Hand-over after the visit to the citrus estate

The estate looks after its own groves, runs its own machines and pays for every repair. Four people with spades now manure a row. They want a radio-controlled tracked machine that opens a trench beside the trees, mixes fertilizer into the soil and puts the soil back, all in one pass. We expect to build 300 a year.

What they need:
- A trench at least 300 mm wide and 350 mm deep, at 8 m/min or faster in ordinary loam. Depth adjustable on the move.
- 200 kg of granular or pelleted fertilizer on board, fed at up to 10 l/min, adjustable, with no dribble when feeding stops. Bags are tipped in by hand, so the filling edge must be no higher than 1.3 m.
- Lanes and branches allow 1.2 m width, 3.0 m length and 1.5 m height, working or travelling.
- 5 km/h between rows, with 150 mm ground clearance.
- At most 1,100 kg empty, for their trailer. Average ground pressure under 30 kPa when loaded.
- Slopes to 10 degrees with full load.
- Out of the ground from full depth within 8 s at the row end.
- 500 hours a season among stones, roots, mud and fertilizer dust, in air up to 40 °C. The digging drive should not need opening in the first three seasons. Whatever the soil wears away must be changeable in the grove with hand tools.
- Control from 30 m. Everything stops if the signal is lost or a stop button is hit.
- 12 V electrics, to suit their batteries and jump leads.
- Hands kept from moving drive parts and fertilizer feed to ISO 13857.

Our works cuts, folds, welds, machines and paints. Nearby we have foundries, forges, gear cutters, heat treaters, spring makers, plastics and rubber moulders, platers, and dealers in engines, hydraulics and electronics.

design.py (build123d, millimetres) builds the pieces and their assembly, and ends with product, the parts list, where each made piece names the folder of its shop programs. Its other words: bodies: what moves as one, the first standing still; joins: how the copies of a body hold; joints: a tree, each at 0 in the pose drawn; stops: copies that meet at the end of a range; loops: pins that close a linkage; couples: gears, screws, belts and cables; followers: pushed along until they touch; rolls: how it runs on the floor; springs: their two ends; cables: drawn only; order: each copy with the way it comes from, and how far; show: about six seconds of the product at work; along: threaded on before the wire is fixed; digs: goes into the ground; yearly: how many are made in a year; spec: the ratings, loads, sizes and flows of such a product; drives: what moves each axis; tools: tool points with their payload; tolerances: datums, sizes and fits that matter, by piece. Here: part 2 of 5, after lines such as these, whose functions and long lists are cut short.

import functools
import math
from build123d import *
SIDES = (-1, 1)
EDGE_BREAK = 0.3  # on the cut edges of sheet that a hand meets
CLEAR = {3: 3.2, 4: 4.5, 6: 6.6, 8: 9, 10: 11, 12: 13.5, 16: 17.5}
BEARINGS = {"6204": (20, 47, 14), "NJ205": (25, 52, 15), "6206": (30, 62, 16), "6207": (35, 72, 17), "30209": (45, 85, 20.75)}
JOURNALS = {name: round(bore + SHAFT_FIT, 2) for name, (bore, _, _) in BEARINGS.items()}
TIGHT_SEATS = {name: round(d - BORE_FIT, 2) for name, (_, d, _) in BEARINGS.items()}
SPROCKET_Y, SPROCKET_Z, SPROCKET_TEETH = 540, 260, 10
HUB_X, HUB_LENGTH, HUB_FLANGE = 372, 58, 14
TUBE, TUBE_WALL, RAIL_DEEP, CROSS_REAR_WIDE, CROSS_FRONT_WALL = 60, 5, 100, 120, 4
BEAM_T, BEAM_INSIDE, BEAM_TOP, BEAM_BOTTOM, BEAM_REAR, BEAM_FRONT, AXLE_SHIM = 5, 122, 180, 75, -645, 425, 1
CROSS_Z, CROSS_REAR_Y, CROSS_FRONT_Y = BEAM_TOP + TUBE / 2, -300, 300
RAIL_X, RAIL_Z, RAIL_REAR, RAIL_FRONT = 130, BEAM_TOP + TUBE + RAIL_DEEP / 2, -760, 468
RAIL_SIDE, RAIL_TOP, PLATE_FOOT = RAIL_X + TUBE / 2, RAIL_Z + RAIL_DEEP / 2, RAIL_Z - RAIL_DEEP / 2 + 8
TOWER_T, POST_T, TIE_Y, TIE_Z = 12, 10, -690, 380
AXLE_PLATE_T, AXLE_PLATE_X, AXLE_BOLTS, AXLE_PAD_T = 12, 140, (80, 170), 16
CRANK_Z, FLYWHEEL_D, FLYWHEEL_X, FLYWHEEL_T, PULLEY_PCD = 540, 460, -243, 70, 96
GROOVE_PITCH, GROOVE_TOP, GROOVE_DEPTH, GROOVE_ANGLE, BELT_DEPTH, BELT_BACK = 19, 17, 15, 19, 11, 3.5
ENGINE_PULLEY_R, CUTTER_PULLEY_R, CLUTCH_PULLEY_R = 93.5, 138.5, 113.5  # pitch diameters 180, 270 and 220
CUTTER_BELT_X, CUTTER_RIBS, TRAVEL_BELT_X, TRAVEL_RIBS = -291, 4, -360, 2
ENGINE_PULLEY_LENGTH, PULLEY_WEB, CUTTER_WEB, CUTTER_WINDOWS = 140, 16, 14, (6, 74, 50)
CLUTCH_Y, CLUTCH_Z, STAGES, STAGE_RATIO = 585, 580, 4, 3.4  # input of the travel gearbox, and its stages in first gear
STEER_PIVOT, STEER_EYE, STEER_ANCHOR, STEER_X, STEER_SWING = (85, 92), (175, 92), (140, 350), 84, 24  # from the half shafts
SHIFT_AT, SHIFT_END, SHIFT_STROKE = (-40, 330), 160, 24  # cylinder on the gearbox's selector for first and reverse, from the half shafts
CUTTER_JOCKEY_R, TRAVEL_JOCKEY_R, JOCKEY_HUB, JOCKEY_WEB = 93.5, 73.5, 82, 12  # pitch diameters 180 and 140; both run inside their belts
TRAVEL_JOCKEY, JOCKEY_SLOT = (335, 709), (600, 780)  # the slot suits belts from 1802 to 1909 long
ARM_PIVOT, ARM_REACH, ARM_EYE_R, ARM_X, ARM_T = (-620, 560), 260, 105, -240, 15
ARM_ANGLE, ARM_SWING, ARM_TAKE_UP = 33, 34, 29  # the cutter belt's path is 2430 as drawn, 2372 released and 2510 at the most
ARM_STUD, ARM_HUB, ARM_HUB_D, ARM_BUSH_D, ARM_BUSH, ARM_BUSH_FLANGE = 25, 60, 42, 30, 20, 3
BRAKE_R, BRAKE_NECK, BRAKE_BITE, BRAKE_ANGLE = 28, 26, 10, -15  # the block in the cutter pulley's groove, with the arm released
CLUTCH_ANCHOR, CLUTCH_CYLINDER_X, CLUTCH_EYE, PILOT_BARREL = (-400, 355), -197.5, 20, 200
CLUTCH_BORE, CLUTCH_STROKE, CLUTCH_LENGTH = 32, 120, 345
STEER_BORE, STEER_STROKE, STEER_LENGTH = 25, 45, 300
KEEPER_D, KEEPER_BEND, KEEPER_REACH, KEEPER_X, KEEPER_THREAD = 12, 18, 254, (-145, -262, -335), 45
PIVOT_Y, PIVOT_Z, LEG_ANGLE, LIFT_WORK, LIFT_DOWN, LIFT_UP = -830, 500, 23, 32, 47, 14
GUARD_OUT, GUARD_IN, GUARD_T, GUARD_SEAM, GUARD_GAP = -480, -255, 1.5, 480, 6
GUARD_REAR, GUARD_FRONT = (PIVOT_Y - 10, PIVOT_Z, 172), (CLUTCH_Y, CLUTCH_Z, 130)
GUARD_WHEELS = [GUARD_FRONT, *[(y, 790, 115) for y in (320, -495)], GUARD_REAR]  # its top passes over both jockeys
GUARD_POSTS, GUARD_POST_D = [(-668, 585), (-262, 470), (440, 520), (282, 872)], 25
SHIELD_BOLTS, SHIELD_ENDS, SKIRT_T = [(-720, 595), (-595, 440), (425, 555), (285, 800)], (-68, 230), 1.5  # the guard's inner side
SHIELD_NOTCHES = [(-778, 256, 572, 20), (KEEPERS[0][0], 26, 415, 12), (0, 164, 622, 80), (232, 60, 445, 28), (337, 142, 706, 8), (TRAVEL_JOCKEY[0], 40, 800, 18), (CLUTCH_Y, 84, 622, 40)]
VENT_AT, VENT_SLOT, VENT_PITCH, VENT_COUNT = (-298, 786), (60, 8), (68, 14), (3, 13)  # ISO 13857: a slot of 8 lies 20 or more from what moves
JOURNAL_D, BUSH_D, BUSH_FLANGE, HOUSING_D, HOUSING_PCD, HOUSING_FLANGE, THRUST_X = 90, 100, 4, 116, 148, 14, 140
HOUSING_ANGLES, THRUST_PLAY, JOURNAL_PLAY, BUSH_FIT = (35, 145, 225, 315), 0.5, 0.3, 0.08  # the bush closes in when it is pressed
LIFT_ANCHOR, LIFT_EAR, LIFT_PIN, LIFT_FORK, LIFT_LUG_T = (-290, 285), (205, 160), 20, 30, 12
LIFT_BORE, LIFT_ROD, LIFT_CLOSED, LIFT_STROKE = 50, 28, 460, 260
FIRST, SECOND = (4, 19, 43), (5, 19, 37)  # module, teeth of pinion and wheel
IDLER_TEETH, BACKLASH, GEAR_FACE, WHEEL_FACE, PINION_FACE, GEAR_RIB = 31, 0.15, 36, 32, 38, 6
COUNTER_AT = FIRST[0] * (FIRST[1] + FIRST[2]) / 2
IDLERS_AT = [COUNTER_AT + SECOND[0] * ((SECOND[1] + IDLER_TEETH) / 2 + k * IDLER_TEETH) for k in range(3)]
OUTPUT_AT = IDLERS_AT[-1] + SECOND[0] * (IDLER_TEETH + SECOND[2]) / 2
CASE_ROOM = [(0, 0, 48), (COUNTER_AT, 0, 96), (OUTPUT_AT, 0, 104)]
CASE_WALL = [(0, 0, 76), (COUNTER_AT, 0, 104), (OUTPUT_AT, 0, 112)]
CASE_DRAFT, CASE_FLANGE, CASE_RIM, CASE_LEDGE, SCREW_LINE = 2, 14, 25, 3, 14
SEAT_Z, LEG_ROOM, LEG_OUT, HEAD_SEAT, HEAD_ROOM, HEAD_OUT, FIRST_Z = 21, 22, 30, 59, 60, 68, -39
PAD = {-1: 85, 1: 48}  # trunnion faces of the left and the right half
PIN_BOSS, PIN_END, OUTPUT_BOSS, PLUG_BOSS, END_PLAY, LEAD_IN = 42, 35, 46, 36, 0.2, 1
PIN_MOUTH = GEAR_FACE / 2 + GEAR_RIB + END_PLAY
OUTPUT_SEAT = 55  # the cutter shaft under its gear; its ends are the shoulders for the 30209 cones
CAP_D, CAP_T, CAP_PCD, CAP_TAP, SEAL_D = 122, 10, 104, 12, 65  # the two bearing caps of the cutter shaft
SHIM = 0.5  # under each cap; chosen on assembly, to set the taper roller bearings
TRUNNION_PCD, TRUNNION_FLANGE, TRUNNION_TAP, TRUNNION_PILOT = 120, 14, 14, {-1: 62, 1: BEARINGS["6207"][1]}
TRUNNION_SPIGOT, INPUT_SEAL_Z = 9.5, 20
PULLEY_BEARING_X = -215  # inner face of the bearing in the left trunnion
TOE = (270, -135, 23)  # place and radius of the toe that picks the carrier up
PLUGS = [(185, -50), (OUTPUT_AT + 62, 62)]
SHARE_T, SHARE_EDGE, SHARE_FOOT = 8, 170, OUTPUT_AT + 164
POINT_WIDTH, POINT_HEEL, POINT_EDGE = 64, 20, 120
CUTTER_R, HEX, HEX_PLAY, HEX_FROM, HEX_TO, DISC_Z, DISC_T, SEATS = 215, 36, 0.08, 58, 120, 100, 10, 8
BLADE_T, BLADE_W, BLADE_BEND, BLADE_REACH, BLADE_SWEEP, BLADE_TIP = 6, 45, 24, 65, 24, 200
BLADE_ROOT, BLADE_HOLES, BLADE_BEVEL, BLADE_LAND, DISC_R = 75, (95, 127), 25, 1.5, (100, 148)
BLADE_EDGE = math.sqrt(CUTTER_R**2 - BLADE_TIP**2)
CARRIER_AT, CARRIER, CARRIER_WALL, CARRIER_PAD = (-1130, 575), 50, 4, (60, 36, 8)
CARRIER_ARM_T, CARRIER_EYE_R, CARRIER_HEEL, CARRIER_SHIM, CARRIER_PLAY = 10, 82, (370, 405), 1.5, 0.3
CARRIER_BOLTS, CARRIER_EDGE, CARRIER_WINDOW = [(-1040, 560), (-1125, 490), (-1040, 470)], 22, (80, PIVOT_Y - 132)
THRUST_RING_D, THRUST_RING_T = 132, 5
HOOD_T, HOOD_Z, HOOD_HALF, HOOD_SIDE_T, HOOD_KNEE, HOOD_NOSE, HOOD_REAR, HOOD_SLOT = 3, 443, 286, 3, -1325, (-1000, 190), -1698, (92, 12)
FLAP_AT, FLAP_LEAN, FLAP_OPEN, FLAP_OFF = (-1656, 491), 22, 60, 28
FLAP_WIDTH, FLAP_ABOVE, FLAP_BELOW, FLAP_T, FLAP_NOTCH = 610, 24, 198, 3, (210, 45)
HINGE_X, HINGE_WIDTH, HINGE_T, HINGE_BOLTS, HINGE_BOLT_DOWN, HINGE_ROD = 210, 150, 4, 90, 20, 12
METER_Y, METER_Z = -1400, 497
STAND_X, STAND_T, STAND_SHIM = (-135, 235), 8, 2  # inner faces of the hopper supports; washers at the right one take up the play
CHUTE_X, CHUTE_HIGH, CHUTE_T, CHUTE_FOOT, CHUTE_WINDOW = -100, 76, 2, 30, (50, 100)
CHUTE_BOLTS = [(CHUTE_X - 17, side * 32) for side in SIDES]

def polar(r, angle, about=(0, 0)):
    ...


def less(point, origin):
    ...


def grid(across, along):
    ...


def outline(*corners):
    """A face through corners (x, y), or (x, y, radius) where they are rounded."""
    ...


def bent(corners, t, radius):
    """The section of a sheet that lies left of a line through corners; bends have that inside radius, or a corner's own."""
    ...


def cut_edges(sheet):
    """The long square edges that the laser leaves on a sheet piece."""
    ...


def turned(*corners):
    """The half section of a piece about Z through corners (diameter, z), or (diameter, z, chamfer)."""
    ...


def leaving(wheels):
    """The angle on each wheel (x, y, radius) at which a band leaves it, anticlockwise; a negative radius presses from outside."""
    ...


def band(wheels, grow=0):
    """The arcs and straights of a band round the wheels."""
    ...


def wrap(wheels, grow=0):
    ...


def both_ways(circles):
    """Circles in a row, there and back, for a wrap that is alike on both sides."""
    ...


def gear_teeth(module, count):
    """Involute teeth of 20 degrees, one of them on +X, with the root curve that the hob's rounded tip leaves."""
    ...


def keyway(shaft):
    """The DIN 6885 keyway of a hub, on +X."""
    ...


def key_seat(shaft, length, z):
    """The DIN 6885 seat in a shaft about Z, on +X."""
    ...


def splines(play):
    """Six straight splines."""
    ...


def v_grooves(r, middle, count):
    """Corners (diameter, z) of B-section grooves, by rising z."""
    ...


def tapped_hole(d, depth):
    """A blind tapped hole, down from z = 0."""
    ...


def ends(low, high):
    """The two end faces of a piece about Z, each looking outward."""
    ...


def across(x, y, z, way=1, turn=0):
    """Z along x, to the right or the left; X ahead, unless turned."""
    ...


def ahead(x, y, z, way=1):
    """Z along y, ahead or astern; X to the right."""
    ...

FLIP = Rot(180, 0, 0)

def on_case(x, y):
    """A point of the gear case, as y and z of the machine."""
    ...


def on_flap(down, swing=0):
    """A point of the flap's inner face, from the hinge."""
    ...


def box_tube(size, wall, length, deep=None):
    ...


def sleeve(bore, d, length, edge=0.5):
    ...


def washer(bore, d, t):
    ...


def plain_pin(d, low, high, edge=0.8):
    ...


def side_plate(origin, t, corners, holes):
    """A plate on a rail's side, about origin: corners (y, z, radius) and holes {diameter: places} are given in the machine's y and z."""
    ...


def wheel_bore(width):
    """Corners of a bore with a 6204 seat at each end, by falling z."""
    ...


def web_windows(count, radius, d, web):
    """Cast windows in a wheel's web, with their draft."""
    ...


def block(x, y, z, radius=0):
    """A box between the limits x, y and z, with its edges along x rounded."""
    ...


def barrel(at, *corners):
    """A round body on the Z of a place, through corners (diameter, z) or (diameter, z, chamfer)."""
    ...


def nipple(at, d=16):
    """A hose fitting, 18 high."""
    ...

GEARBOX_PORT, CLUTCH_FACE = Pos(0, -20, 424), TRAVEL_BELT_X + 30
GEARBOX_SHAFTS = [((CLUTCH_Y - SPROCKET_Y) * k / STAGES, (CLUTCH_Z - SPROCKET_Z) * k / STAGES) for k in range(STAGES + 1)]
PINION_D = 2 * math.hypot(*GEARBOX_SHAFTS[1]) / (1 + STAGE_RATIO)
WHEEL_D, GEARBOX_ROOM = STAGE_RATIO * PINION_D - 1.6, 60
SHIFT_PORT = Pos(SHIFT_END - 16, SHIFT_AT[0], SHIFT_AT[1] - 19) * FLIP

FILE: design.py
def make_travel_gearbox():
    """Case with axle tubes, clutch tube, reverse cylinder and shift lever, about the half shafts."""
    y, z, pad = CLUTCH_Y - SPROCKET_Y, CLUTCH_Z - SPROCKET_Z, RAIL_FRONT + AXLE_PLATE_T - SPROCKET_Y
    level, reach, piston = RAIL_Z - SPROCKET_Z, AXLE_BOLTS[1] / 2 + 19, SHIFT_END - 40 - SHIFT_STROKE
    with BuildPart() as box:
        extrude(Plane.YZ * outline((-85, -85, 70), (85, -85, 60), (165, 150, 100), (165, 410, 25), (-75, 410, 25)), amount=70, both=True)
        add(block((-78, 78), (-55, 145), (408, 424), 5))
        for side in SIDES:
            add(barrel(across(0, 0, 0, side), (140, 60), (140, 76), (72, 78), (72, HUB_X - 44), (96, HUB_X - 40), (96, HUB_X - 4, 3)))
            add(block((side * AXLE_PLATE_X - 58, side * AXLE_PLATE_X + 58), (pad, pad + AXLE_PAD_T), (level - reach, level + reach)))
            extrude(Plane.YZ.offset(side * AXLE_PLATE_X) * outline((pad + 2, -30), (0, -30), (0, 30), (pad + 2, 105)), amount=50, both=True)
            add([barrel(across(0, *shaft, side), (62, 60), (62, 80, 3)) for shaft in GEARBOX_SHAFTS[1:]])
            add([barrel(across(0, *STEER_ANCHOR, side), (34, 60), (34, STEER_X)), across(side * STEER_X, *STEER_ANCHOR, side) * make_eye_stud()])
            with Locations(across(side * STEER_X, *STEER_PIVOT, side)):
                Hole(10.03, STEER_X - 30)
        add(barrel(across(0, y, z, -1), (120, 60), (120, 84), (76, 90), (76, -CLUTCH_FACE - 0.2, 3)))
        add([nipple(GEARBOX_PORT, 12), nipple(SHIFT_PORT, 12), barrel(across(0, *SHIFT_AT), (56, 60), (56, 82), (40, 82), (40, SHIFT_END, 3))])
        add(barrel(across(0, *SHIFT_AT), (16.06, 0), (16.06, piston), (25.06, piston), (25.06, SHIFT_END - 20), (16.06, SHIFT_END - 20), (16.06, SHIFT_END)), mode=Mode.SUBTRACT)
        add(barrel(Pos(0, 105, 420), (56, 0), (24, 45), (14, 45), (14, 190), (34, 198), (34, 228, 8)))
        extrude(Plane.YZ * wrap([(0, 0, WHEEL_D / 2 + 3), (y, z, WHEEL_D / 2 + 3)]), amount=GEARBOX_ROOM, both=True, mode=Mode.SUBTRACT)
        add([barrel(across(0, *shaft), (25.06, -GEARBOX_ROOM - 12), (25.06, GEARBOX_ROOM + 12)) for shaft in GEARBOX_SHAFTS[1:]], mode=Mode.SUBTRACT)
        with Locations(*[across(side * HUB_X, 0, 0, side) for side in SIDES]):
            Hole(22.53, HUB_X)
        with Locations(across(CLUTCH_FACE, y, z, -1)):
            Hole(15.03, -CLUTCH_FACE)
        with Locations(*[ahead(side * AXLE_PLATE_X + a, pad + AXLE_PAD_T, level + b) for side in SIDES for a, b in grid(*AXLE_BOLTS)]):
            Hole(CLEAR[12] / 2, AXLE_PAD_T)
    return box.part


def make_reverse_selector():
    """The selector rod with its piston: oil pushes it from first gear into reverse, and a spring pushes it back. Z is x of the machine."""
    with BuildPart() as selector:
        add(barrel(Pos(), (16, 34), (16, SHIFT_END - 40), (25, SHIFT_END - 40), (25, SHIFT_END - 20), (16, SHIFT_END - 20), (16, SHIFT_END + SHIFT_STROKE + 6, 1)))
    return selector.part


def make_half_shaft():
    """With its final drive wheel; z = 0 at the shoulder for the sprocket hub."""
    with BuildPart() as shaft:
        revolve(turned((0, 1 - HUB_X), (34, 1 - HUB_X), (34, 34 - HUB_X), (WHEEL_D, 34 - HUB_X, 2), (WHEEL_D, GEARBOX_ROOM - 0.2 - HUB_X, 2), (45, GEARBOX_ROOM - 0.2 - HUB_X),
                       (45, -3.8), (70, -3.8), (70, 0), (20, 0), (20, HUB_LENGTH + 34, 1.5), (0, HUB_LENGTH + 34)), Axis.Z)
        extrude(outline(*splines(0)), amount=HUB_LENGTH - 2)
    return shaft.part


def make_gearbox_shaft():
    """A pinion shaft with the wheel of first gear; the teeth and the other gears of the bought gearbox are left out."""
    end = GEARBOX_ROOM - 0.2
    with BuildPart() as shaft:
        add(barrel(Pos(), (25, -end - 10), (25, -end), (PINION_D, -end), (PINION_D, 6), (WHEEL_D, 6, 2), (WHEEL_D, 30, 2), (PINION_D, 30), (PINION_D, end), (25, end), (25, end + 10)))
    return shaft.part


def make_steering_lever():
    """It first opens one track's clutch, then puts on its brake; z = 0 on its outer face."""
    eye = math.dist(STEER_PIVOT, STEER_EYE)
    with BuildPart() as lever:
        extrude(wrap([(0, 0, 18), (eye, 0, 13)]), amount=-13.8)
        add([barrel(Pos(), (20, 30.2 - STEER_X), (20, 3, 1)), Pos(eye, 0) * make_eye_stud()])
    return lever.part


def make_travel_clutch():
    """The gearbox's input shaft with its plate clutch inside the pulley."""
    middle, far, near = CLUTCH_FACE - TRAVEL_BELT_X, CLUTCH_FACE - GEARBOX_ROOM + 0.2, CLUTCH_FACE + GEARBOX_ROOM - 0.2
    with BuildPart() as clutch:
        revolve(turned((0, far - 10), (25, far - 10), (25, far), (PINION_D, far), (PINION_D, near), (30, near), (30, 0), (2 * CLUTCH_PULLEY_R, 0, 2),
                       *v_grooves(CLUTCH_PULLEY_R, middle, TRAVEL_RIBS),
                       (2 * CLUTCH_PULLEY_R, 60, 2), (190, 60), (180, 86, 6), (70, 86), (60, 100), (0, 100)), Axis.Z)
    return clutch.part


# ---------------------------------------------------------------- belt drives

CUTTER_JOCKEY, ARM_EYE = polar(ARM_REACH, ARM_ANGLE, ARM_PIVOT), polar(ARM_EYE_R, ARM_ANGLE, ARM_PIVOT)
BRAKE_ON = less(polar(CUTTER_PULLEY_R + BRAKE_R - BRAKE_BITE, BRAKE_ANGLE, (PIVOT_Y, PIVOT_Z)), ARM_PIVOT)
BRAKE_AT = polar(math.hypot(*BRAKE_ON), math.degrees(math.atan2(BRAKE_ON[1], BRAKE_ON[0])) + ARM_SWING, ARM_PIVOT)
CUTTER_BELT = [(0, CRANK_Z, ENGINE_PULLEY_R), (*CUTTER_JOCKEY, CUTTER_JOCKEY_R), (PIVOT_Y, PIVOT_Z, CUTTER_PULLEY_R)]
TRAVEL_BELT = [(CLUTCH_Y, CLUTCH_Z, CLUTCH_PULLEY_R), (*TRAVEL_JOCKEY, TRAVEL_JOCKEY_R), (0, CRANK_Z, ENGINE_PULLEY_R)]
RIM_WIDTH = {ribs: ribs * GROOVE_PITCH + 6 for ribs in (CUTTER_RIBS, TRAVEL_RIBS)}
CUTTER_PULLEY_WIDTH, CUTTER_PULLEY_HUB = RIM_WIDTH[CUTTER_RIBS], 64
CUTTER_PULLEY_X = CUTTER_BELT_X + CUTTER_PULLEY_WIDTH / 2


def banded_belt(wheels, ribs):
    flank, corners = math.tan(math.radians(GROOVE_ANGLE)), []
    for middle in ((k - (ribs - 1) / 2) * GROOVE_PITCH for k in range(ribs)):
        corners += [(out, middle + side * (GROOVE_TOP / 2 + out * flank)) for out, side in ((1, -1), (-BELT_DEPTH, -1), (-BELT_DEPTH, 1), (1, 1))]
    section = outline((BELT_BACK, corners[0][1]), *corners, (BELT_BACK, corners[-1][1]))
    start = leaving(wheels)[-1]
    with BuildPart() as belt:
        sweep(Pos(*polar(wheels[0][2], start, wheels[0])) * Rot(0, 0, start) * (Plane.XZ * section), Wire(band(wheels)))
    return belt.part


def make_cutter_belt():
    return banded_belt(CUTTER_BELT, CUTTER_RIBS)


def make_travel_belt():
    return banded_belt(TRAVEL_BELT, TRAVEL_RIBS)


def make_engine_pulley():
    d = 2 * ENGINE_PULLEY_R
    with BuildPart() as pulley:
        revolve(turned((60.05, 0, 1), (d, 0, 1), *v_grooves(ENGINE_PULLEY_R, FLYWHEEL_X - CUTTER_BELT_X, CUTTER_RIBS), *v_grooves(ENGINE_PULLEY_R, FLYWHEEL_X - TRAVEL_BELT_X, TRAVEL_RIBS),
                       (d, ENGINE_PULLEY_LENGTH, 1), (142, ENGINE_PULLEY_LENGTH, 1), (142, PULLEY_WEB), (60.05, PULLEY_WEB, 1)), Axis.Z)
        with Locations((0, 0, PULLEY_WEB)), PolarLocations(PULLEY_PCD / 2, 4):
            Hole(CLEAR[12] / 2, PULLEY_WEB)
    return pulley.part


def cutter_pulley_web():
    """Corners of the two cast sides: from hub to rim, and from rim to hub."""
    d, width = 2 * CUTTER_PULLEY_R, CUTTER_PULLEY_WIDTH
    low, high = (width - CUTTER_WEB) / 2, (width + CUTTER_WEB) / 2
    return ([(64, 0), (67, low - 4), (75, low), (d - 56, low), (d - 48, low - 4), (d - 45, 0)],
            [(d - 45, width), (d - 48, high + 4), (d - 56, high), (75, high), (67, high + 4), (66, CUTTER_PULLEY_HUB)])


def make_cutter_pulley():
    d, width, hub, (low, high) = 2 * CUTTER_PULLEY_R, CUTTER_PULLEY_WIDTH, CUTTER_PULLEY_HUB, cutter_pulley_web()
    with BuildPart() as pulley:
        revolve(turned((35, 0, 1), *low, (d, 0, 1), *v_grooves(CUTTER_PULLEY_R, width / 2, CUTTER_RIBS), (d, width, 1), *high, (35, hub, 1)), Axis.Z)
        add([Pos(0, 0, width / 2) * window for window in web_windows(*CUTTER_WINDOWS, CUTTER_WEB)], mode=Mode.SUBTRACT)
        extrude(keyway(35), amount=hub, mode=Mode.SUBTRACT)
    return pulley.part


def jockey_side(r, ribs):
    """Corners of one cast side of a jockey pulley, from hub to rim."""
    d, web = 2 * r, JOCKEY_WEB / 2
    return [(64, JOCKEY_HUB / 2), (67, web + 3), (73, web), (d - 54, web), (d - 48, web + 3), (d - 45, RIM_WIDTH[ribs] / 2)]


def jockey_pulley(r, ribs):
    side, half = jockey_side(r, ribs), RIM_WIDTH[ribs] / 2
    with BuildPart() as pulley:
        revolve(turned(*[(d, -z) for d, z in side], (2 * r, -half, 1), *v_grooves(r, 0, ribs), (2 * r, half, 1), *side[::-1], *wheel_bore(JOCKEY_HUB)), Axis.Z)
    return pulley.part


def make_cutter_jockey():
    return jockey_pulley(CUTTER_JOCKEY_R, CUTTER_RIBS)


def make_travel_jockey():
    return jockey_pulley(TRAVEL_JOCKEY_R, TRAVEL_RIBS)


def make_jockey_spacer():
    return sleeve(20.2, 27, JOCKEY_HUB - 2 * BEARINGS["6204"][2])


def jockey_axle(stand_off):
    end = stand_off + JOCKEY_HUB - 0.5
    with BuildPart() as axle:
        revolve(turned((0, 0), (32, 0, 0.5), (32, stand_off - 2), (28, stand_off - 2), (28, stand_off), (20, stand_off), (20, end, 0.8), (0, end)), Axis.Z)
        with Locations(*ends(0, end)):
            add(tapped_hole(10, 25), mode=Mode.SUBTRACT)
    return axle.part


def make_clutch_axle():
    return jockey_axle(ARM_X - CUTTER_BELT_X - JOCKEY_HUB / 2)


def make_travel_jockey_axle():
    return jockey_axle(-RAIL_SIDE - POST_T - TRAVEL_BELT_X - JOCKEY_HUB / 2)


def make_clutch_arm():
    """About its pivot. The cylinder lifts it, and the jockey tightens the cutter belt; let down, its tail puts the brake block on the cutter pulley."""
    jockey, eye, brake = [less(spot, ARM_PIVOT) for spot in (CUTTER_JOCKEY, ARM_EYE, BRAKE_AT)]
    with BuildPart() as arm:
        extrude(wrap([(0, 0, 34), (*brake, 18), (57, -36, -28), (*jockey, 22)]), amount=ARM_T)
        for spot, d in (((0, 0), ARM_HUB_D + 0.3), (jockey, CLEAR[10]), (eye, 12.3), (brake, 10)):
            with Locations((*spot, ARM_T)):
                Hole(d / 2)
    return arm.part


def make_arm_hub():
    with BuildPart() as hub:
        revolve(turned((ARM_BUSH_D, 0, 0.8), (ARM_HUB_D, 0, 1), (ARM_HUB_D, ARM_T), (48, ARM_T), (48, ARM_HUB, 1), (ARM_BUSH_D, ARM_HUB, 0.8)), Axis.Z)
    return hub.part


def make_arm_bush():
    d, end = ARM_BUSH_D + 0.05, ARM_BUSH + ARM_BUSH_FLANGE
    with BuildPart() as bush:
        revolve(turned((ARM_STUD, 0, 0.5), (d, 0, 0.8), (d, ARM_BUSH), (38, ARM_BUSH), (38, end, 0.5), (ARM_STUD, end, 0.5)), Axis.Z)
    return bush.part


ARM_STUD_END = -ARM_X - RAIL_SIDE - TOWER_T + ARM_BUSH_FLANGE + 0.2


def make_arm_stud():
    """z = 0 on the tower's outer face."""
    d, shoulder = ARM_STUD - 0.12, ARM_STUD_END - ARM_HUB - 2 * ARM_BUSH_FLANGE - 0.4
    with BuildPart() as stud:
        revolve(turned((0, -TOWER_T), (GUARD_POST_D, -TOWER_T, 1), (GUARD_POST_D, 0), (38, 0), (38, shoulder, 0.5), (d, shoulder), (d, ARM_STUD_END, 0.8), (0, ARM_STUD_END)), Axis.Z)
        with Locations((0, 0, ARM_STUD_END)):
            add(tapped_hole(10, 25), mode=Mode.SUBTRACT)
    return stud.part


BRAKE_RIB = ARM_X - CUTTER_BELT_X - (CUTTER_RIBS - 1) / 2 * GROOVE_PITCH  # from the arm to the middle of the nearest groove
BRAKE_TIP, BRAKE_ROOT = [GROOVE_TOP / 2 - depth * math.tan(math.radians(GROOVE_ANGLE)) for depth in (BRAKE_BITE, BRAKE_BITE + BRAKE_NECK / 2 - BRAKE_R)]


def make_brake_block():
    """Its rib wedges into a groove of the cutter pulley; when worn, it is turned to a fresh place."""
    with BuildPart() as brake:
        revolve(turned((10.5, 0), (BRAKE_NECK, 0), (BRAKE_NECK, BRAKE_RIB - BRAKE_ROOT), (2 * BRAKE_R, BRAKE_RIB - BRAKE_TIP), (2 * BRAKE_R, BRAKE_RIB + BRAKE_TIP),
                       (BRAKE_NECK, BRAKE_RIB + BRAKE_ROOT), (10.5, BRAKE_RIB + BRAKE_ROOT)), Axis.Z)
    return brake.part


KEEPER_Z = [-RAIL_SIDE - POST_T - x for x in KEEPER_X]


def make_belt_keeper():
    """A cranked rod; z = 0 on its post. Its finger stands just off the belt's back, so that the slack belt bows out of the engine pulley's grooves."""
    root, crank, tip = KEEPER_Z
    with BuildPart() as keeper:
        with BuildLine():
            FilletPolyline((0, 0, root), (0, 0, crank), (KEEPER_REACH, 0, crank), (KEEPER_REACH, 0, tip), radius=KEEPER_BEND)
        with BuildSketch(Plane.XY.offset(root)):
            Circle(KEEPER_D / 2)
        sweep()
    return keeper.part


EYE_SHOULDER = -CLUTCH_CYLINDER_X - CLUTCH_EYE / 2 - RAIL_SIDE - POST_T - 0.2
EYE_CLIP = EYE_SHOULDER + CLUTCH_EYE + 0.4


def make_eye_stud():
    with BuildPart() as stud:
        revolve(turned((0, -POST_T), (12, -POST_T, 1), (12, 0), (22, 0), (22, EYE_SHOULDER, 0.5), (11.92, EYE_SHOULDER), (11.92, EYE_CLIP), (9, EYE_CLIP),
                       (9, EYE_CLIP + 1.15), (11.92, EYE_CLIP + 1.15), (11.92, EYE_CLIP + 4, 0.8), (0, EYE_CLIP + 4)), Axis.Z)
    return stud.part


CLUTCH_PORT, STEER_PORT = [ahead(0, bore / 2 + 3.5, 60) for bore in (CLUTCH_BORE, STEER_BORE)]


def cylinder_eye(d, pin, width):
    with BuildPart() as eye:
        with BuildSketch(Plane.YZ):
            Circle(d / 2)
            Rectangle(0.7 * d, 0.8 * d, align=(Align.CENTER, Align.MIN))
            Circle(pin / 2, mode=Mode.SUBTRACT)
        extrude(amount=width / 2, both=True)
    return eye.part


def pilot_cylinder(bore, stroke, port):
    with BuildPart() as cylinder:
        add([cylinder_eye(28, 12, CLUTCH_EYE), barrel(Pos(), (bore + 8, 20, 2), (bore + 8, PILOT_BARREL, 2)), nipple(port, 12)])
        with Locations((0, 0, PILOT_BARREL)):
            Hole(8.03, 30)
        with Locations((0, 0, PILOT_BARREL - 30)):
            Hole(bore / 2 + 0.03, 25 + stroke)
    return cylinder.part


def pilot_rod(bore, length):
    """Right out."""
    with BuildPart() as rod:
        add(barrel(Pos(), (bore, PILOT_BARREL - 55), (bore, PILOT_BARREL - 30), (16, PILOT_BARREL - 30), (16, length - 20)))
        add(Pos(0, 0, length) * FLIP * cylinder_eye(28, 12, CLUTCH_EYE))
    return rod.part


def make_clutch_cylinder():
    return pilot_cylinder(CLUTCH_BORE, CLUTCH_STROKE, CLUTCH_PORT)


def make_clutch_rod():
    return pilot_rod(CLUTCH_BORE, CLUTCH_LENGTH)


def make_steering_cylinder():
    return pilot_cylinder(STEER_BORE, STEER_STROKE, STEER_PORT)


def make_steering_rod():
    return pilot_rod(STEER_BORE, STEER_LENGTH)


GUARD_ORIGIN = Pos(-PIVOT_Y, -PIVOT_Z)
GUARD_SEAM_ANGLE = 180 + math.degrees(math.asin((GUARD_REAR[1] - GUARD_SEAM) / GUARD_REAR[2]))


def make_guard_face(deburred=True):
    with BuildPart() as face:
        extrude(GUARD_ORIGIN * wrap(GUARD_WHEELS), amount=GUARD_T)
        with Locations(*[(*less(post, (PIVOT_Y, PIVOT_Z)), GUARD_T) for post in GUARD_POSTS]):
            Hole(CLEAR[8] / 2)
        if deburred:
            chamfer(cut_edges(face.part), EDGE_BREAK)
    return face.part


def guard_band(side, front_angle, rear_angle, width, deburred):
    """The upper (1) or lower (-1) part of the guard's outline, between an angle on its front end and one on its rear end."""
    front, rear, beyond = polar(200, front_angle, GUARD_FRONT), polar(200, rear_angle, GUARD_REAR), PIVOT_Z + side * 500
    half = outline(GUARD_FRONT[:2], front, (900, front[1]), (900, beyond), (-1100, beyond), (-1100, rear[1]), rear, GUARD_REAR[:2])
    with BuildPart() as rim:
        extrude(GUARD_ORIGIN * (wrap(GUARD_WHEELS) - wrap(GUARD_WHEELS, -GUARD_T)), amount=width)
        extrude(GUARD_ORIGIN * half, amount=width + 1, mode=Mode.INTERSECT)
        if deburred:
            chamfer(cut_edges(rim.part), EDGE_BREAK)
    return rim.part


def guard_half(side, deburred):
    """A seam runs between the two halves of the guard's rim."""
    return guard_band(side, side * 0.2, GUARD_SEAM_ANGLE - side * 0.2, GUARD_IN - GUARD_OUT - GUARD_T, deburred)


def make_guard_top(deburred=True):
    return guard_half(1, deburred)


def make_guard_bottom(deburred=True):
    return guard_half(-1, deburred)


def make_shield_back(deburred=True):
    """It shuts the belt guard from the engine's side. It is let down over what passes through it; tower and front post cover its notches."""
    with BuildPart() as back:
        extrude(GUARD_ORIGIN * wrap(GUARD_WHEELS), amount=GUARD_T)
        with BuildSketch():
            for y, width, top, radius in SHIELD_NOTCHES:
                with Locations(less((y, top), (PIVOT_Y, PIVOT_Z))):
                    RectangleRounded(width, top, radius, align=(Align.CENTER, Align.MAX))
            with Locations(*[less(bolt, (PIVOT_Y, PIVOT_Z)) for bolt in SHIELD_BOLTS]):
                Circle(CLEAR[8] / 2)
            with Locations(less(VENT_AT, (PIVOT_Y, PIVOT_Z))), GridLocations(*VENT_PITCH, *VENT_COUNT):  # the radiator draws its air through these
                SlotOverall(*VENT_SLOT)
        extrude(amount=GUARD_T, mode=Mode.SUBTRACT)
        if deburred:
            chamfer(cut_edges(back.part), EDGE_BREAK)
    return back.part


def make_shield_rim(deburred=True):
    """It carries the guard's rim on over the flywheel."""
    return guard_band(1, *SHIELD_ENDS, -GUARD_IN - GUARD_GAP - RAIL_SIDE, deburred)


def make_flywheel_skirt():
    """It stands on both cross members, and covers the flywheel below the guard; z = 0 on their tops."""
    rear, front, level = CROSS_REAR_Y - CROSS_REAR_WIDE / 2, CROSS_FRONT_Y + TUBE / 2, BEAM_TOP + TUBE
    with BuildPart() as skirt:
        extrude(Plane.XZ.offset(-rear) * bent([(0, CRANK_Z - level), (0, 0), (70, 0)], SKIRT_T, SKIRT_T), amount=front - rear, dir=(0, 1, 0))
        extrude(Plane.YZ * (Pos(0, -level) * wrap(GUARD_WHEELS, GUARD_GAP)), amount=SKIRT_T, mode=Mode.SUBTRACT)
    return skirt.part


# ---------------------------------------------------------------- lift

TOWER_OUT = RAIL_SIDE + TOWER_T
SPIGOT = TOWER_OUT - THRUST_X - BUSH_FLANGE
GREASE_PORT = ahead(0, -88, HOUSING_FLANGE / 2, -1)  # underneath, where the guard leaves it free


def make_pivot_housing():
    """z = 0 on the tower's outer face."""
    with BuildPart() as housing:
        revolve(turned((BUSH_D, -SPIGOT, 1), (HOUSING_D, -SPIGOT, 1.5), (HOUSING_D, 0), (176, 0, 1), (176, HOUSING_FLANGE, 1), (BUSH_D, HOUSING_FLANGE, 1)), Axis.Z)
        with Locations(*[(*polar(HOUSING_PCD / 2, angle), HOUSING_FLANGE) for angle in HOUSING_ANGLES]):
            Hole(CLEAR[12] / 2, HOUSING_FLANGE)
        with Locations(GREASE_PORT):
            Hole(6 / 2, 10)
            Hole(5 / 2, 45)
    return housing.part


def make_pivot_bush():
    groove, face = HOUSING_FLANGE / 2, -SPIGOT - BUSH_FLANGE + THRUST_PLAY
    with BuildPart() as bush:
        revolve(turned((JOURNAL_D, face, 1), (112, face, 0.5), (112, -SPIGOT), (BUSH_D + BUSH_FIT, -SPIGOT), (BUSH_D + BUSH_FIT, HOUSING_FLANGE, 1), (JOURNAL_D, HOUSING_FLANGE, 1),
                       (JOURNAL_D, groove + 3), (JOURNAL_D + 2, groove + 3), (JOURNAL_D + 2, groove - 3), (JOURNAL_D, groove - 3)), Axis.Z)
        with Locations(ahead(0, -BUSH_D / 2 - 1, groove, -1)):
            Hole(4 / 2, 10)
    return bush.part


def make_grease_nipple():
    with BuildPart() as fitting:
        with BuildSketch():
            RegularPolygon(3.5, 6, major_radius=False)
        extrude(amount=3)
        add(barrel(Pos(), (6, -6), (6, 3), (4, 5), (4, 7), (6.5, 8.5), (4, 11)))
    return fitting.part


def trunnion_outside(side, end):
    """Corners of a trunnion's outside; z = 0 on the case's pad."""
    spigot, shoulder = -TRUNNION_SPIGOT, THRUST_X - PAD[side]
    return [(TRUNNION_PILOT[side] - 0.03, spigot, 1), (TRUNNION_PILOT[side] - 0.03, 0), (144, 0, 1), (144, TRUNNION_FLANGE, 1), (101, TRUNNION_FLANGE),
            (101, shoulder, 0.5), (JOURNAL_D - JOURNAL_PLAY, shoulder), (JOURNAL_D - JOURNAL_PLAY, end, 2)]


def trunnion(side, end, bore):
    with BuildPart() as part:
        revolve(turned(*trunnion_outside(side, end), *bore), Axis.Z)
        with Locations((0, 0, TRUNNION_FLANGE)), PolarLocations(TRUNNION_PCD / 2, 6):
            Hole(CLEAR[10] / 2, TRUNNION_FLANGE)
    return part.part


def make_left_trunnion():
    """The input shaft runs through it, in a 6207 behind a DIN 472 ring; the shaft seal stops on the inner shoulder."""
    _, d, width = BEARINGS["6207"]
    seat = -PULLEY_BEARING_X - PAD[-1]
    clip, end = seat + width, seat + width + 8
    return trunnion(-1, end, [(d, end, 1), (d, clip + 2.65), (75, clip + 2.65), (75, clip), (d, clip), (d, seat), (63, seat),
                              (63, INPUT_SEAL_Z + 12), (62, INPUT_SEAL_Z + 10), (62, INPUT_SEAL_Z), (50, INPUT_SEAL_Z), (50, -TRUNNION_SPIGOT, 1)])


def make_right_trunnion():
    """Its spigot is the stop for the floating 6207."""
    end = TOWER_OUT + HOUSING_FLANGE + 6 - PAD[1]
    return trunnion(1, end, [(62, end, 1), (62, -TRUNNION_SPIGOT, 1)])


LIFT_LENGTH = math.dist(LIFT_ANCHOR, on_case(*LIFT_EAR))
LIFT_GRIP = LIFT_FORK / 2 + LIFT_LUG_T
LIFT_PIN_END = 2 * LIFT_GRIP + 0.3
LIFT_PORTS = [ahead(0, 62, z) for z in (106, 134)]


def make_lift_cylinder():
    """With its load-holding valve and the pipe to the rod side."""
    gland = 90 + LIFT_STROKE
    with BuildPart() as cylinder:
        add([cylinder_eye(46, LIFT_PIN + 0.1, LIFT_FORK - 0.6), barrel(Pos(), (60, 34, 4), (60, gland + 10), (64, gland + 10), (64, gland + 40, 3))])
        add([block((-24, 24), (24, 62), (90, 150), 4), barrel(Pos(0, 42, 0), (10, 145), (10, gland - 5)), block((-9, 9), (26, 52), (gland - 15, gland + 5), 3)])
        add([nipple(port, 14) for port in LIFT_PORTS])
        with Locations((0, 0, gland + 40)):
            Hole(LIFT_ROD / 2 + 0.03, 40)
        with Locations((0, 0, gland)):
            Hole(LIFT_BORE / 2 + 0.03, 45 + LIFT_STROKE)
    return cylinder.part


def make_lift_rod():
    """With piston and clevis; z = 0 at the clevis pin."""
    piston = 45 - LIFT_CLOSED
    with BuildPart() as rod:
        add([barrel(Pos(), (LIFT_BORE, piston), (LIFT_BORE, piston + 45), (LIFT_ROD, piston + 45), (LIFT_ROD, -60)), block((-LIFT_GRIP, LIFT_GRIP), (-21, 21), (-66, 21), 18)])
        add(block((-CASE_FLANGE - 0.3, CASE_FLANGE + 0.3), (-30, 30), (-48, 30)), mode=Mode.SUBTRACT)
        Cylinder(LIFT_PIN / 2 + 0.05, 3 * LIFT_GRIP, rotation=(0, 90, 0), mode=Mode.SUBTRACT)
    return rod.part


def make_lift_pin():
    """Its washer is bolted against its end, and leaves the fork 0.3 of play."""
    d = LIFT_PIN - 0.06
    with BuildPart() as pin:
        revolve(turned((0, -5), (28, -5, 1), (28, 0), (d, 0), (d, LIFT_PIN_END, 1), (0, LIFT_PIN_END)), Axis.Z)
        with Locations((0, 0, LIFT_PIN_END)):
            add(tapped_hole(10, 20), mode=Mode.SUBTRACT)
    return pin.part


# ---------------------------------------------------------------- gear case

def case_rim(grow=0):
    """The flange, with the toe for the carrier and the ear for the cylinder."""
    (along, out, r), (x, y) = TOE, LIFT_EAR
    with BuildSketch() as rim:
        add(wrap(both_ways(CASE_WALL), CASE_RIM + grow))
        add(wrap([(along, out, r + grow), (along + 35, -100, r + grow), (along - 35, -100, r + grow)]))
        add(wrap([(x, y, 28 + grow), (x - 15, 90, 30 + grow), (x + 70, 90, 30 + grow)]))
    return rim.sketch


def case_holes():
    """Places on the flange: screws, dowels and the bolts of the share."""
    line = lambda x: CASE_WALL[1][2] + (CASE_WALL[2][2] - CASE_WALL[1][2]) * (x - COUNTER_AT) / (OUTPUT_AT - COUNTER_AT) + SCREW_LINE
    head, foot = CASE_WALL[0][2] + SCREW_LINE, CASE_WALL[2][2] + SCREW_LINE
    row = [COUNTER_AT + k * (OUTPUT_AT - COUNTER_AT) / 5 for k in range(6)]
    share = [(x, line(x)) for x in row[-3:]]
    screws = [(x, -line(x)) for x in row] + [(x, line(x)) for x in row[:-3]] + [polar(head, a) for a in (110, 180, 250)] + [polar(foot, a, (OUTPUT_AT, 0)) for a in (-45, 0, 45)]
    return screws, [polar(head, 145), polar(foot, -22.5, (OUTPUT_AT, 0))], share


def case_bosses(side):
    """Bosses on the outside: x, y, radius and height."""
    bosses = [(0, 0, 73, PAD[side]), (COUNTER_AT, 0, 40, PAD[side]), (OUTPUT_AT, 0, CAP_D / 2 + 1, OUTPUT_BOSS)] + [(x, 0, 21, PIN_BOSS) for x in IDLERS_AT]
    return bosses + [(x, y, 16, PLUG_BOSS) for x, y in PLUGS if side > 0]


def case_room(side):
    """The hollow of the right (1) or left (-1) half, joint face down."""
    with BuildPart() as room:
        extrude(Plane.XY.offset(-5) * wrap(both_ways(CASE_ROOM)), amount=LEG_ROOM + 5, taper=CASE_DRAFT)
        fillet(room.edges().group_by(Axis.Z)[-1], 3)
        if side < 0:
            extrude(Plane.XY.offset(-5) * wrap(CASE_ROOM[:2], 0.6), amount=HEAD_ROOM + 5, taper=CASE_DRAFT)
            fillet(room.edges().group_by(Axis.Z)[-1], 4)
    return room.part

def case_shell(side, flange, stock=0):
    """The casting of one half on its flange; stock lies on the bosses that are faced."""
    ledge, lean = CASE_FLANGE + 2, math.tan(math.radians(CASE_DRAFT))
    with BuildPart() as shell:
        add(flange)
        extrude(Plane.XY.offset(CASE_FLANGE) * wrap(both_ways(CASE_WALL), CASE_LEDGE), amount=ledge - CASE_FLANGE)
        extrude(Plane.XY.offset(ledge) * wrap(both_ways(CASE_WALL), CASE_LEDGE), amount=CASE_LEDGE + 1, taper=45)
        extrude(Plane.XY.offset(ledge) * wrap(both_ways(CASE_WALL)), amount=LEG_OUT - ledge, taper=CASE_DRAFT)
        if side < 0:
            extrude(Plane.XY.offset(LEG_OUT) * wrap(CASE_WALL[:2], (ledge - LEG_OUT) * lean), amount=HEAD_OUT - LEG_OUT, taper=CASE_DRAFT)
        for x, y, r, top in case_bosses(side):
            base = HEAD_OUT if top == PAD[-1] else LEG_OUT
            high = top + stock * (x == 0 or top in (PLUG_BOSS, OUTPUT_BOSS))
            add(barrel(Pos(x, y), (2 * r, base - 2), (2 * r - 2 * (high - base + 2) * lean, high)))
        if side < 0:
            extrude(Plane.XY.offset(LEG_OUT - 2) * wrap([(IDLERS_AT[0] - 30, 0, 20), (IDLERS_AT[0], 0, 20)]), amount=PIN_BOSS - LEG_OUT + 2, taper=CASE_DRAFT)
        add(case_room(side), mode=Mode.SUBTRACT)
    return shell.part


def case_floor(side, x):
    return HEAD_ROOM if side < 0 and x <= COUNTER_AT else LEG_ROOM


def case_bores(side):
    """Bores from the joint face: x, diameter and depth."""
    counter = (HEAD_SEAT if side < 0 else SEAT_Z) + BEARINGS["6206"][2] + END_PLAY
    bores = [(0, TRUNNION_PILOT[side], PAD[side]), (OUTPUT_AT, BEARINGS["30209"][1], OUTPUT_BOSS), (COUNTER_AT, BEARINGS["6206"][1], counter), (COUNTER_AT, 54, counter + 1)]
    return bores + [(x, d, depth) for x in IDLERS_AT for d, depth in ((36, PIN_MOUTH), (25, PIN_END + 0.5))]


def case_mouths(side):
    """Mouths with a lead-in, inside the case and outside: x, diameter and level."""
    seats = case_bores(side)[:3]
    return [(x, d, case_floor(side, x)) for x, d, _ in seats] + [(x, 25, PIN_MOUTH) for x in IDLERS_AT], seats[:2]


def lead_in(at, d):
    """The chamfer of a bore that runs down from z = 0 of a place."""
    return barrel(at, (d, -LEAD_IN), (d + 2 * LEAD_IN, 0))


def case_half(side):
    screws, dowels, share = case_holes()
    with BuildPart() as flange:
        extrude(case_rim(), amount=CASE_FLANGE)
    with BuildPart() as half:
        add(case_shell(side, flange.part))
        for x, d, depth in case_bores(side):
            with Locations(Pos(x, 0) * FLIP):
                Hole(d / 2, depth)
        for spots, d in ((screws, 10 if side > 0 else CLEAR[10]), (dowels, 10), (share, CLEAR[10]), ([LIFT_EAR], LIFT_PIN)):
            with Locations(*[(x, y, CASE_FLANGE) for x, y in spots]):
                Hole(d / 2, CASE_FLANGE)
        with Locations((0, 0, PAD[side])), PolarLocations(TRUNNION_PCD / 2, 6):
            add(tapped_hole(10, TRUNNION_TAP), mode=Mode.SUBTRACT)
        with Locations((OUTPUT_AT, 0, OUTPUT_BOSS)), PolarLocations(CAP_PCD / 2, 6):
            add(tapped_hole(8, CAP_TAP), mode=Mode.SUBTRACT)
        for mouths, turn in zip(case_mouths(side), (FLIP, Rot())):
            add([lead_in(Pos(x, 0, level) * turn, d) for x, d, level in mouths], mode=Mode.SUBTRACT)
        add([lead_in(Pos(*dowel) * FLIP, 10) for dowel in dowels], mode=Mode.SUBTRACT)
        if side > 0:
            with Locations(*[(x, y, PLUG_BOSS) for x, y in PLUGS]):
                Hole(16 / 2, PLUG_BOSS - LEG_ROOM)
        else:
            mirror(about=Plane.XY, mode=Mode.REPLACE)
    return half.part


def make_left_case():
    return case_half(-1)


def make_right_case():
    return case_half(1)


CUP_END = SEAT_Z + BEARINGS["30209"][2]


def make_bearing_cap():
    """z = 0 on the case's boss. Its spigot sets a taper bearing's cup through the shim, and the shaft seal stops on its shoulder."""
    d, spigot = BEARINGS["30209"][1] - 0.05, CUP_END + SHIM - OUTPUT_BOSS
    with BuildPart() as cap:
        revolve(turned((75, spigot), (d, spigot, 0.8), (d, 0), (CAP_D, 0, 0.5), (CAP_D, CAP_T, 1), (SEAL_D, CAP_T, 1), (SEAL_D, 0), (58, 0), (58, -2), (75, -2)), Axis.Z)
        with Locations((0, 0, CAP_T)), PolarLocations(CAP_PCD / 2, 6):
            Hole(CLEAR[8] / 2)
    return cap.part


def make_oil_plug():
    with BuildPart() as plug:
        add(barrel(Pos(), (16, -12, 0.8), (16, 0), (21, 0), (21, 3, 0.5)))
        with BuildSketch(Plane.XY.offset(3)):
            RegularPolygon(4, 6, major_radius=False)
        extrude(amount=-7.5, mode=Mode.SUBTRACT)
    return plug.part


def make_breather_plug():
    """It fills the gear case and lets warm air out."""
    with BuildPart() as plug:
        with BuildSketch():
            RegularPolygon(11, 6, major_radius=False)
        extrude(amount=8)
        add(barrel(Pos(), (16, -12, 0.8), (16, 8), (10, 8), (10, 12), (19, 12), (19, 20, 2)))
    return plug.part


def share_bevel(edge):
    """What is ground off an edge that leads with +Y."""
    return Plane.YZ * outline((edge, BLADE_LAND), (edge, SHARE_T), (edge - (SHARE_T - BLADE_LAND) / math.tan(math.radians(BLADE_BEVEL)), SHARE_T))


def make_share(sharp=True):
    """It shields the leg, and splits the strip that its point lifts, so that the halves fall into the blades."""
    holes = case_holes()[2]
    (x0, y0), (x1, y1) = holes[0], holes[-1]
    with BuildPart() as share:
        extrude(outline((x0 - 25, y0 - 10, 4), (x1, y1 - 10), (x1 + 60, y1 - 10, 30), (SHARE_FOOT, POINT_HEEL + 5), (SHARE_FOOT, POINT_EDGE - 20), (x1 + 105, SHARE_EDGE, 10),
                        (x0 + 20, SHARE_EDGE, 10)), amount=SHARE_T)
        with Locations(*[(x, y, SHARE_T) for x, y in holes]):
            Hole(CLEAR[10] / 2)
        if sharp:
            extrude(share_bevel(SHARE_EDGE), amount=SHARE_FOOT, mode=Mode.SUBTRACT)
    return share.part


def make_share_point(sharp=True):
    """A chisel under the leg. It cuts the strip between the rotors to the depth of the blades, so that the trench is worked over its whole width."""
    with BuildPart() as chisel:
        extrude(outline((0, POINT_HEEL, 6), (POINT_WIDTH, POINT_HEEL, 6), (POINT_WIDTH, POINT_EDGE), (0, POINT_EDGE)), amount=SHARE_T)
        if sharp:
            extrude(share_bevel(POINT_EDGE), amount=POINT_WIDTH, mode=Mode.SUBTRACT)
    return chisel.part


TWO_KEYS = (0, 180)  # the slow shafts carry too much torque for one key


def spur_gear(module, count, face, bore, hub, keys=TWO_KEYS):
    """A keyed gear about the middle of its teeth; hub: its diameter and its two ends."""
    d, low, high = hub
    with BuildPart() as gear:
        extrude(gear_teeth(module, count), amount=face / 2, both=True)
        add(barrel(Pos(), (d, low), (d, high)))
        add(barrel(Pos(), (bore + 2, low), (bore, low + 1), (bore, high - 1), (bore + 2, high)), mode=Mode.SUBTRACT)
        extrude([Pos(0, 0, low) * Rot(0, 0, angle) * keyway(bore) for angle in keys], amount=high - low, mode=Mode.SUBTRACT)
    return gear.part


def make_input_pinion():
    return spur_gear(FIRST[0], FIRST[1], GEAR_FACE, 35, (50, -GEAR_FACE / 2, GEAR_FACE / 2), keys=[0])


def make_counter_wheel():
    return spur_gear(FIRST[0], FIRST[2], WHEEL_FACE, 35, (52, -HEAD_SEAT - FIRST_Z, -SEAT_Z - FIRST_Z))


def make_counter_pinion():
    return spur_gear(SECOND[0], SECOND[1], PINION_FACE, 35, (52, -SEAT_Z, SEAT_Z))


def make_output_gear():
    return spur_gear(SECOND[0], SECOND[2], GEAR_FACE, OUTPUT_SEAT, (76, END_PLAY - SEAT_Z, SEAT_Z - END_PLAY))


def make_idler_gear():
    half, rib, d = GEAR_FACE / 2, GEAR_RIB / 2, TIGHT_SEATS["NJ205"]
    with BuildPart() as gear:
        extrude(gear_teeth(SECOND[0], IDLER_TEETH), amount=half, both=True)
        add(barrel(Pos(), (d + 2, -half), (d, 1 - half), (d, -rib), (46, -rib), (46, rib), (d, rib), (d, half - 1), (d + 2, half)), mode=Mode.SUBTRACT)
    return gear.part


def make_gear_pin():
    return plain_pin(24.99, -PIN_END, PIN_END)


def make_gear_collar():
    return sleeve(25.2, 31, GEAR_RIB)


INPUT_KEYS = [(32, FIRST_Z), (50, CUTTER_PULLEY_X - CUTTER_PULLEY_HUB / 2 + 1)]  # length and place
COUNTER_KEYS = [(32, FIRST_Z - 1), (32, 0)]
OUTPUT_KEYS = [(36, 0)]
INPUT_END = CUTTER_PULLEY_X - CUTTER_PULLEY_HUB + 1


def make_input_shaft():
    shoulder, right, d = FIRST_Z - GEAR_FACE / 2, SEAT_Z + BEARINGS["6207"][2], JOURNALS["6207"]
    with BuildPart() as shaft:
        revolve(turned((0, INPUT_END), (d, INPUT_END, 1), (d, PULLEY_BEARING_X), (40, PULLEY_BEARING_X, 0.8), (40, shoulder, 0.5), (d, shoulder), (d, right, 1), (0, right)), Axis.Z)
        for length, z in INPUT_KEYS:
            extrude(key_seat(35, length, z), amount=10, mode=Mode.SUBTRACT)
        with Locations(Pos(0, 0, INPUT_END) * FLIP):
            add(tapped_hole(12, 29), mode=Mode.SUBTRACT)
    return shaft.part


def make_input_spacer():
    return sleeve(35.2, 45, SEAT_Z - FIRST_Z - GEAR_FACE / 2)


def make_pulley_spacer():
    return sleeve(35.2, 45, PULLEY_BEARING_X - BEARINGS["6207"][2] - CUTTER_PULLEY_X)


def make_counter_shaft():
    bore, width = JOURNALS["6206"], BEARINGS["6206"][2]
    with BuildPart() as shaft:
        revolve(turned((0, -HEAD_SEAT - width), (bore, -HEAD_SEAT - width, 1), (bore, -HEAD_SEAT), (35, -HEAD_SEAT, 0.5), (35, SEAT_Z, 0.5), (bore, SEAT_Z),
                       (bore, SEAT_Z + width, 1), (0, SEAT_Z + width)), Axis.Z)
        for angle in TWO_KEYS:
            for length, z in COUNTER_KEYS:
                extrude(Rot(0, 0, angle) * key_seat(35, length, z), amount=10, mode=Mode.SUBTRACT)
    return shaft.part


def make_cutter_shaft(milled=True):
    corner, journal = HEX / math.cos(math.radians(30)) - 1, JOURNALS["30209"]
    side = [(corner, HEX_TO, 1.5), (corner, HEX_FROM), (journal, HEX_FROM, 1), (journal, SEAT_Z), (OUTPUT_SEAT, SEAT_Z, 0.5)]
    with BuildPart() as shaft:
        revolve(turned((0, -HEX_TO), *[(c[0], -c[1], *c[2:]) for c in side], *side[::-1], (0, HEX_TO)), Axis.Z)
        with Locations(*ends(-HEX_TO, HEX_TO)):
            add(tapped_hole(16, 36), mode=Mode.SUBTRACT)
        if milled:
            with BuildSketch(Plane.XY.offset(HEX_FROM), Plane.XY.offset(-HEX_TO)):
                Circle(HEX)
                RegularPolygon(HEX / 2 - HEX_PLAY, 6, major_radius=False, mode=Mode.SUBTRACT)
            extrude(amount=HEX_TO - HEX_FROM, mode=Mode.SUBTRACT)
            for angle in TWO_KEYS:
                extrude(Rot(0, 0, angle) * key_seat(OUTPUT_SEAT, *OUTPUT_KEYS[0]), amount=10, mode=Mode.SUBTRACT)
    return shaft.part


# ---------------------------------------------------------------- rotors

HUB_END, CUP_D, CUP_WALL, CUP_FROM = HEX_TO + 2, 140, 4, 40


def make_rotor_hub():
    length, step = HUB_END - HEX_FROM, DISC_Z - HEX_FROM
    with BuildPart() as hub:
        revolve(turned((HEX, 0), (72, 0, 1), (72, step), (64, step), (64, length, 1), (HEX, length)), Axis.Z)
        with BuildSketch():
            RegularPolygon(HEX / 2, 6, major_radius=False)
        extrude(amount=length, mode=Mode.SUBTRACT)
    return hub.part


def make_rotor_disc(deburred=True):
    """A star with a seat for each blade."""
    step, corners = 360 / SEATS, []
    for mid in (k * step for k in range(SEATS)):
        corners += [(*polar(DISC_R[1], mid - 9), 10), (*polar(DISC_R[1], mid + 9), 10), (*polar(DISC_R[0], mid + step / 2), 14)]
    with BuildPart() as disc:
        extrude(outline(*corners), amount=DISC_T)
        with BuildSketch():
            Circle(32.15)
            for radius in BLADE_HOLES:
                with PolarLocations(radius, SEATS):
                    Circle(13 / 2)
        extrude(amount=DISC_T, mode=Mode.SUBTRACT)
        if deburred:
            chamfer(cut_edges(disc.part), EDGE_BREAK)
    return disc.part


def make_wrap_cup():
    """It shrouds the seal, so that roots don't wind round the shaft."""
    return washer(CUP_D - 2 * CUP_WALL, CUP_D, DISC_Z - CUP_FROM)


def blade(hand, sharp):
    """About the cutter's axis: the shank lies on z = 0, is swept back toward the tip, and leads with +Y; the tip is bent toward +Z, or -Z."""
    half, slope = BLADE_W / 2, math.tan(math.radians(BLADE_SWEEP))
    root = lambda side: polar(side * half, BLADE_SWEEP + 90, polar(BLADE_ROOT, BLADE_SWEEP))
    knee = lambda side, y: (root(side)[0] + (y - root(side)[1]) / slope, y)
    shank = outline((*root(-1), 8), (*knee(-1, BLADE_EDGE - BLADE_W), 75), (BLADE_TIP, BLADE_EDGE - BLADE_W), (BLADE_TIP, BLADE_EDGE), (*knee(1, BLADE_EDGE), 125), (*root(1), 8))
    bevel = (BLADE_T - BLADE_LAND) / math.tan(math.radians(BLADE_BEVEL))
    with BuildPart() as part:
        extrude(Plane.XZ * bent([(0, 0), (BLADE_TIP, 0), (BLADE_TIP, BLADE_REACH)], BLADE_T, BLADE_BEND), amount=BLADE_EDGE, dir=(0, 1, 0))
        extrude(shank, amount=BLADE_REACH, mode=Mode.INTERSECT)
        with Locations(*[(*polar(radius, BLADE_SWEEP), BLADE_T) for radius in BLADE_HOLES]):
            Hole(13 / 2, BLADE_T)
        if sharp:
            extrude(Plane.YZ * outline((BLADE_EDGE - bevel, 0), (BLADE_EDGE, 0), (BLADE_EDGE, BLADE_T - BLADE_LAND)), amount=BLADE_TIP, mode=Mode.SUBTRACT)
            extrude(outline((BLADE_TIP, BLADE_EDGE - bevel), (BLADE_TIP, BLADE_EDGE), (BLADE_TIP - BLADE_T + BLADE_LAND, BLADE_EDGE)), amount=BLADE_REACH, mode=Mode.SUBTRACT)
        if hand < 0:
            mirror(about=Plane.XY, mode=Mode.REPLACE)
    return part.part


def make_right_blade(sharp=True):
    return blade(1, sharp)


def make_left_blade(sharp=True):
    return blade(-1, sharp)


# ---------------------------------------------------------------- carrier, hood and flap

def make_carrier_beam():
    """It joins the two hopper supports above the leg."""
    return box_tube(CARRIER, CARRIER_WALL, STAND_X[1] - STAND_X[0])


def make_carrier_pad():
    """Under the beam. The toe of the gear case meets it as the blades leave the ground."""
    with BuildPart() as pad:
        with BuildSketch():
            RectangleRounded(*CARRIER_PAD[:2], 4)
        extrude(amount=CARRIER_PAD[2])
    return pad.part


def carrier_nose():
    """Corners of a plate's front end, round the bolts of a carrier arm."""
    (y, high), _, (_, low) = CARRIER_BOLTS
    return [(y + CARRIER_EDGE, low - CARRIER_EDGE, 20), (y + CARRIER_EDGE, high + CARRIER_EDGE, 20)]


def make_carrier_lug():
    """About the beam, which lies in its notch. It takes the right arm; the left hopper support takes the other."""
    (y, z), half, foot = CARRIER_AT, (CARRIER + CARRIER_PLAY) / 2, carrier_nose()[0][1]
    notch = [(y + a * half, z + b * CARRIER / 2, 0) for a, b in ((1, 1), (1, -1), (-1, -1), (-1, 1))]
    corners = [*carrier_nose(), *notch, (y - 42, z + CARRIER / 2, 6), (y - 42, z - CARRIER, 40), (y - 12, foot + 12, 25)]
    return side_plate(CARRIER_AT, STAND_T, corners, {CLEAR[12]: CARRIER_BOLTS})


def make_carrier_arm():
    """About the lift pivot. Its greased eye turns on the spigot of a pivot housing, and its heel rests against the tower tie."""
    pivot, heel, top, ((upper, _), (rear, level), _) = (PIVOT_Y, PIVOT_Z), TIE_Y - TUBE / 2, PIVOT_Z + CARRIER_EYE_R, CARRIER_BOLTS
    corners = [(heel, CARRIER_HEEL[0], 3), (heel, CARRIER_HEEL[1], 20), (PIVOT_Y + 70, top, 80), (upper - 10, top, 30), (rear - CARRIER_EDGE, level + 12, 20),
               (rear - CARRIER_EDGE, level - 18, 20), (heel - 40, CARRIER_HEEL[0], 40)]
    return side_plate(pivot, CARRIER_ARM_T, corners, {HOUSING_D + CARRIER_PLAY: [pivot], CLEAR[12]: CARRIER_BOLTS, CARRIER_WINDOW[0]: [(CARRIER_WINDOW[1], PIVOT_Z)]})


def make_thrust_ring():
    """Between a carrier arm and its tower."""
    return washer(HOUSING_D + CARRIER_PLAY, THRUST_RING_D, THRUST_RING_T)


def make_carrier_shim():
    """About the lift pivot. One under each arm is chosen to set the end play between the towers."""
    bolts = [less(bolt, (PIVOT_Y, PIVOT_Z)) for bolt in CARRIER_BOLTS]
    with BuildPart() as shim:
        extrude(wrap([(*bolt, 18) for bolt in bolts]), amount=CARRIER_SHIM)
        with Locations(*[(*bolt, CARRIER_SHIM) for bolt in bolts]):
            Hole(CLEAR[12] / 2)
    return shim.part


def make_hood_top(deburred=True):
    """About its knee. The leg passes through the slot, and the fertilizer drops through the window."""
    nose = less(HOOD_NOSE, (HOOD_KNEE, HOOD_Z))
    with BuildPart() as top:
        extrude(Plane.YZ * bent([nose, (0, 0), (HOOD_REAR - HOOD_KNEE, 0)], HOOD_T, HOOD_T), amount=HOOD_HALF, both=True)
        add(block((-HOOD_SLOT[0] / 2, HOOD_SLOT[0] / 2), (-HOOD_SLOT[1], nose[0] + 10), (nose[1] - 10, 10)), mode=Mode.SUBTRACT)
        with BuildSketch(Plane((0, METER_Y - HOOD_KNEE, 0))):
            with Locations((CHUTE_X + CHUTE_T + CHUTE_WINDOW[0] / 2, 0)):
                RectangleRounded(*CHUTE_WINDOW, 3)
            with Locations(*CHUTE_BOLTS):
                Circle(CLEAR[8] / 2)
        extrude(amount=-HOOD_T, mode=Mode.SUBTRACT)
        if deburred:
            chamfer(cut_edges(top.part), EDGE_BREAK)
    return top.part


def flap_stops():
    """Corners round the flap's hinge: the flat that it meets when wide open, and the bend to the edge on which it rests."""
    return [(*on_flap(-FLAP_ABOVE - 12, FLAP_OPEN), 6), (*on_flap(-FLAP_OFF * math.tan(math.radians(FLAP_OPEN / 2))), 45)]


def make_hood_side(deburred=True):
    """About the flap's hinge."""
    at = lambda y, z, radius: (*less((y, z), FLAP_AT), radius)
    with BuildPart() as side:
        extrude(outline(*flap_stops(), (*on_flap(FLAP_BELOW - 25), 12), at(HOOD_REAR + 110, HOOD_NOSE[1] + 50, 60), at(HOOD_NOSE[0] - 15, HOOD_NOSE[1] - 25, 15), at(*HOOD_NOSE, 0),
                        at(HOOD_KNEE, HOOD_Z, 2 * HOOD_T), at(FLAP_AT[0] + 75, HOOD_Z, 20)), amount=HOOD_SIDE_T)
        with Locations((0, 0, HOOD_SIDE_T)):
            Hole(HINGE_ROD / 2 + 0.15)
        if deburred:
            chamfer(cut_edges(side.part), EDGE_BREAK)
    return side.part


def make_hinge_lug():
    foot = HOOD_Z - FLAP_AT[1]
    with BuildPart() as lug:
        extrude(outline(*flap_stops(), (*on_flap(40), 10), (HOOD_REAR + 6 - FLAP_AT[0], foot), (75, foot)), amount=HOOD_SIDE_T)
        with Locations((0, 0, HOOD_SIDE_T)):
            Hole(HINGE_ROD / 2 + 0.15)
    return lug.part
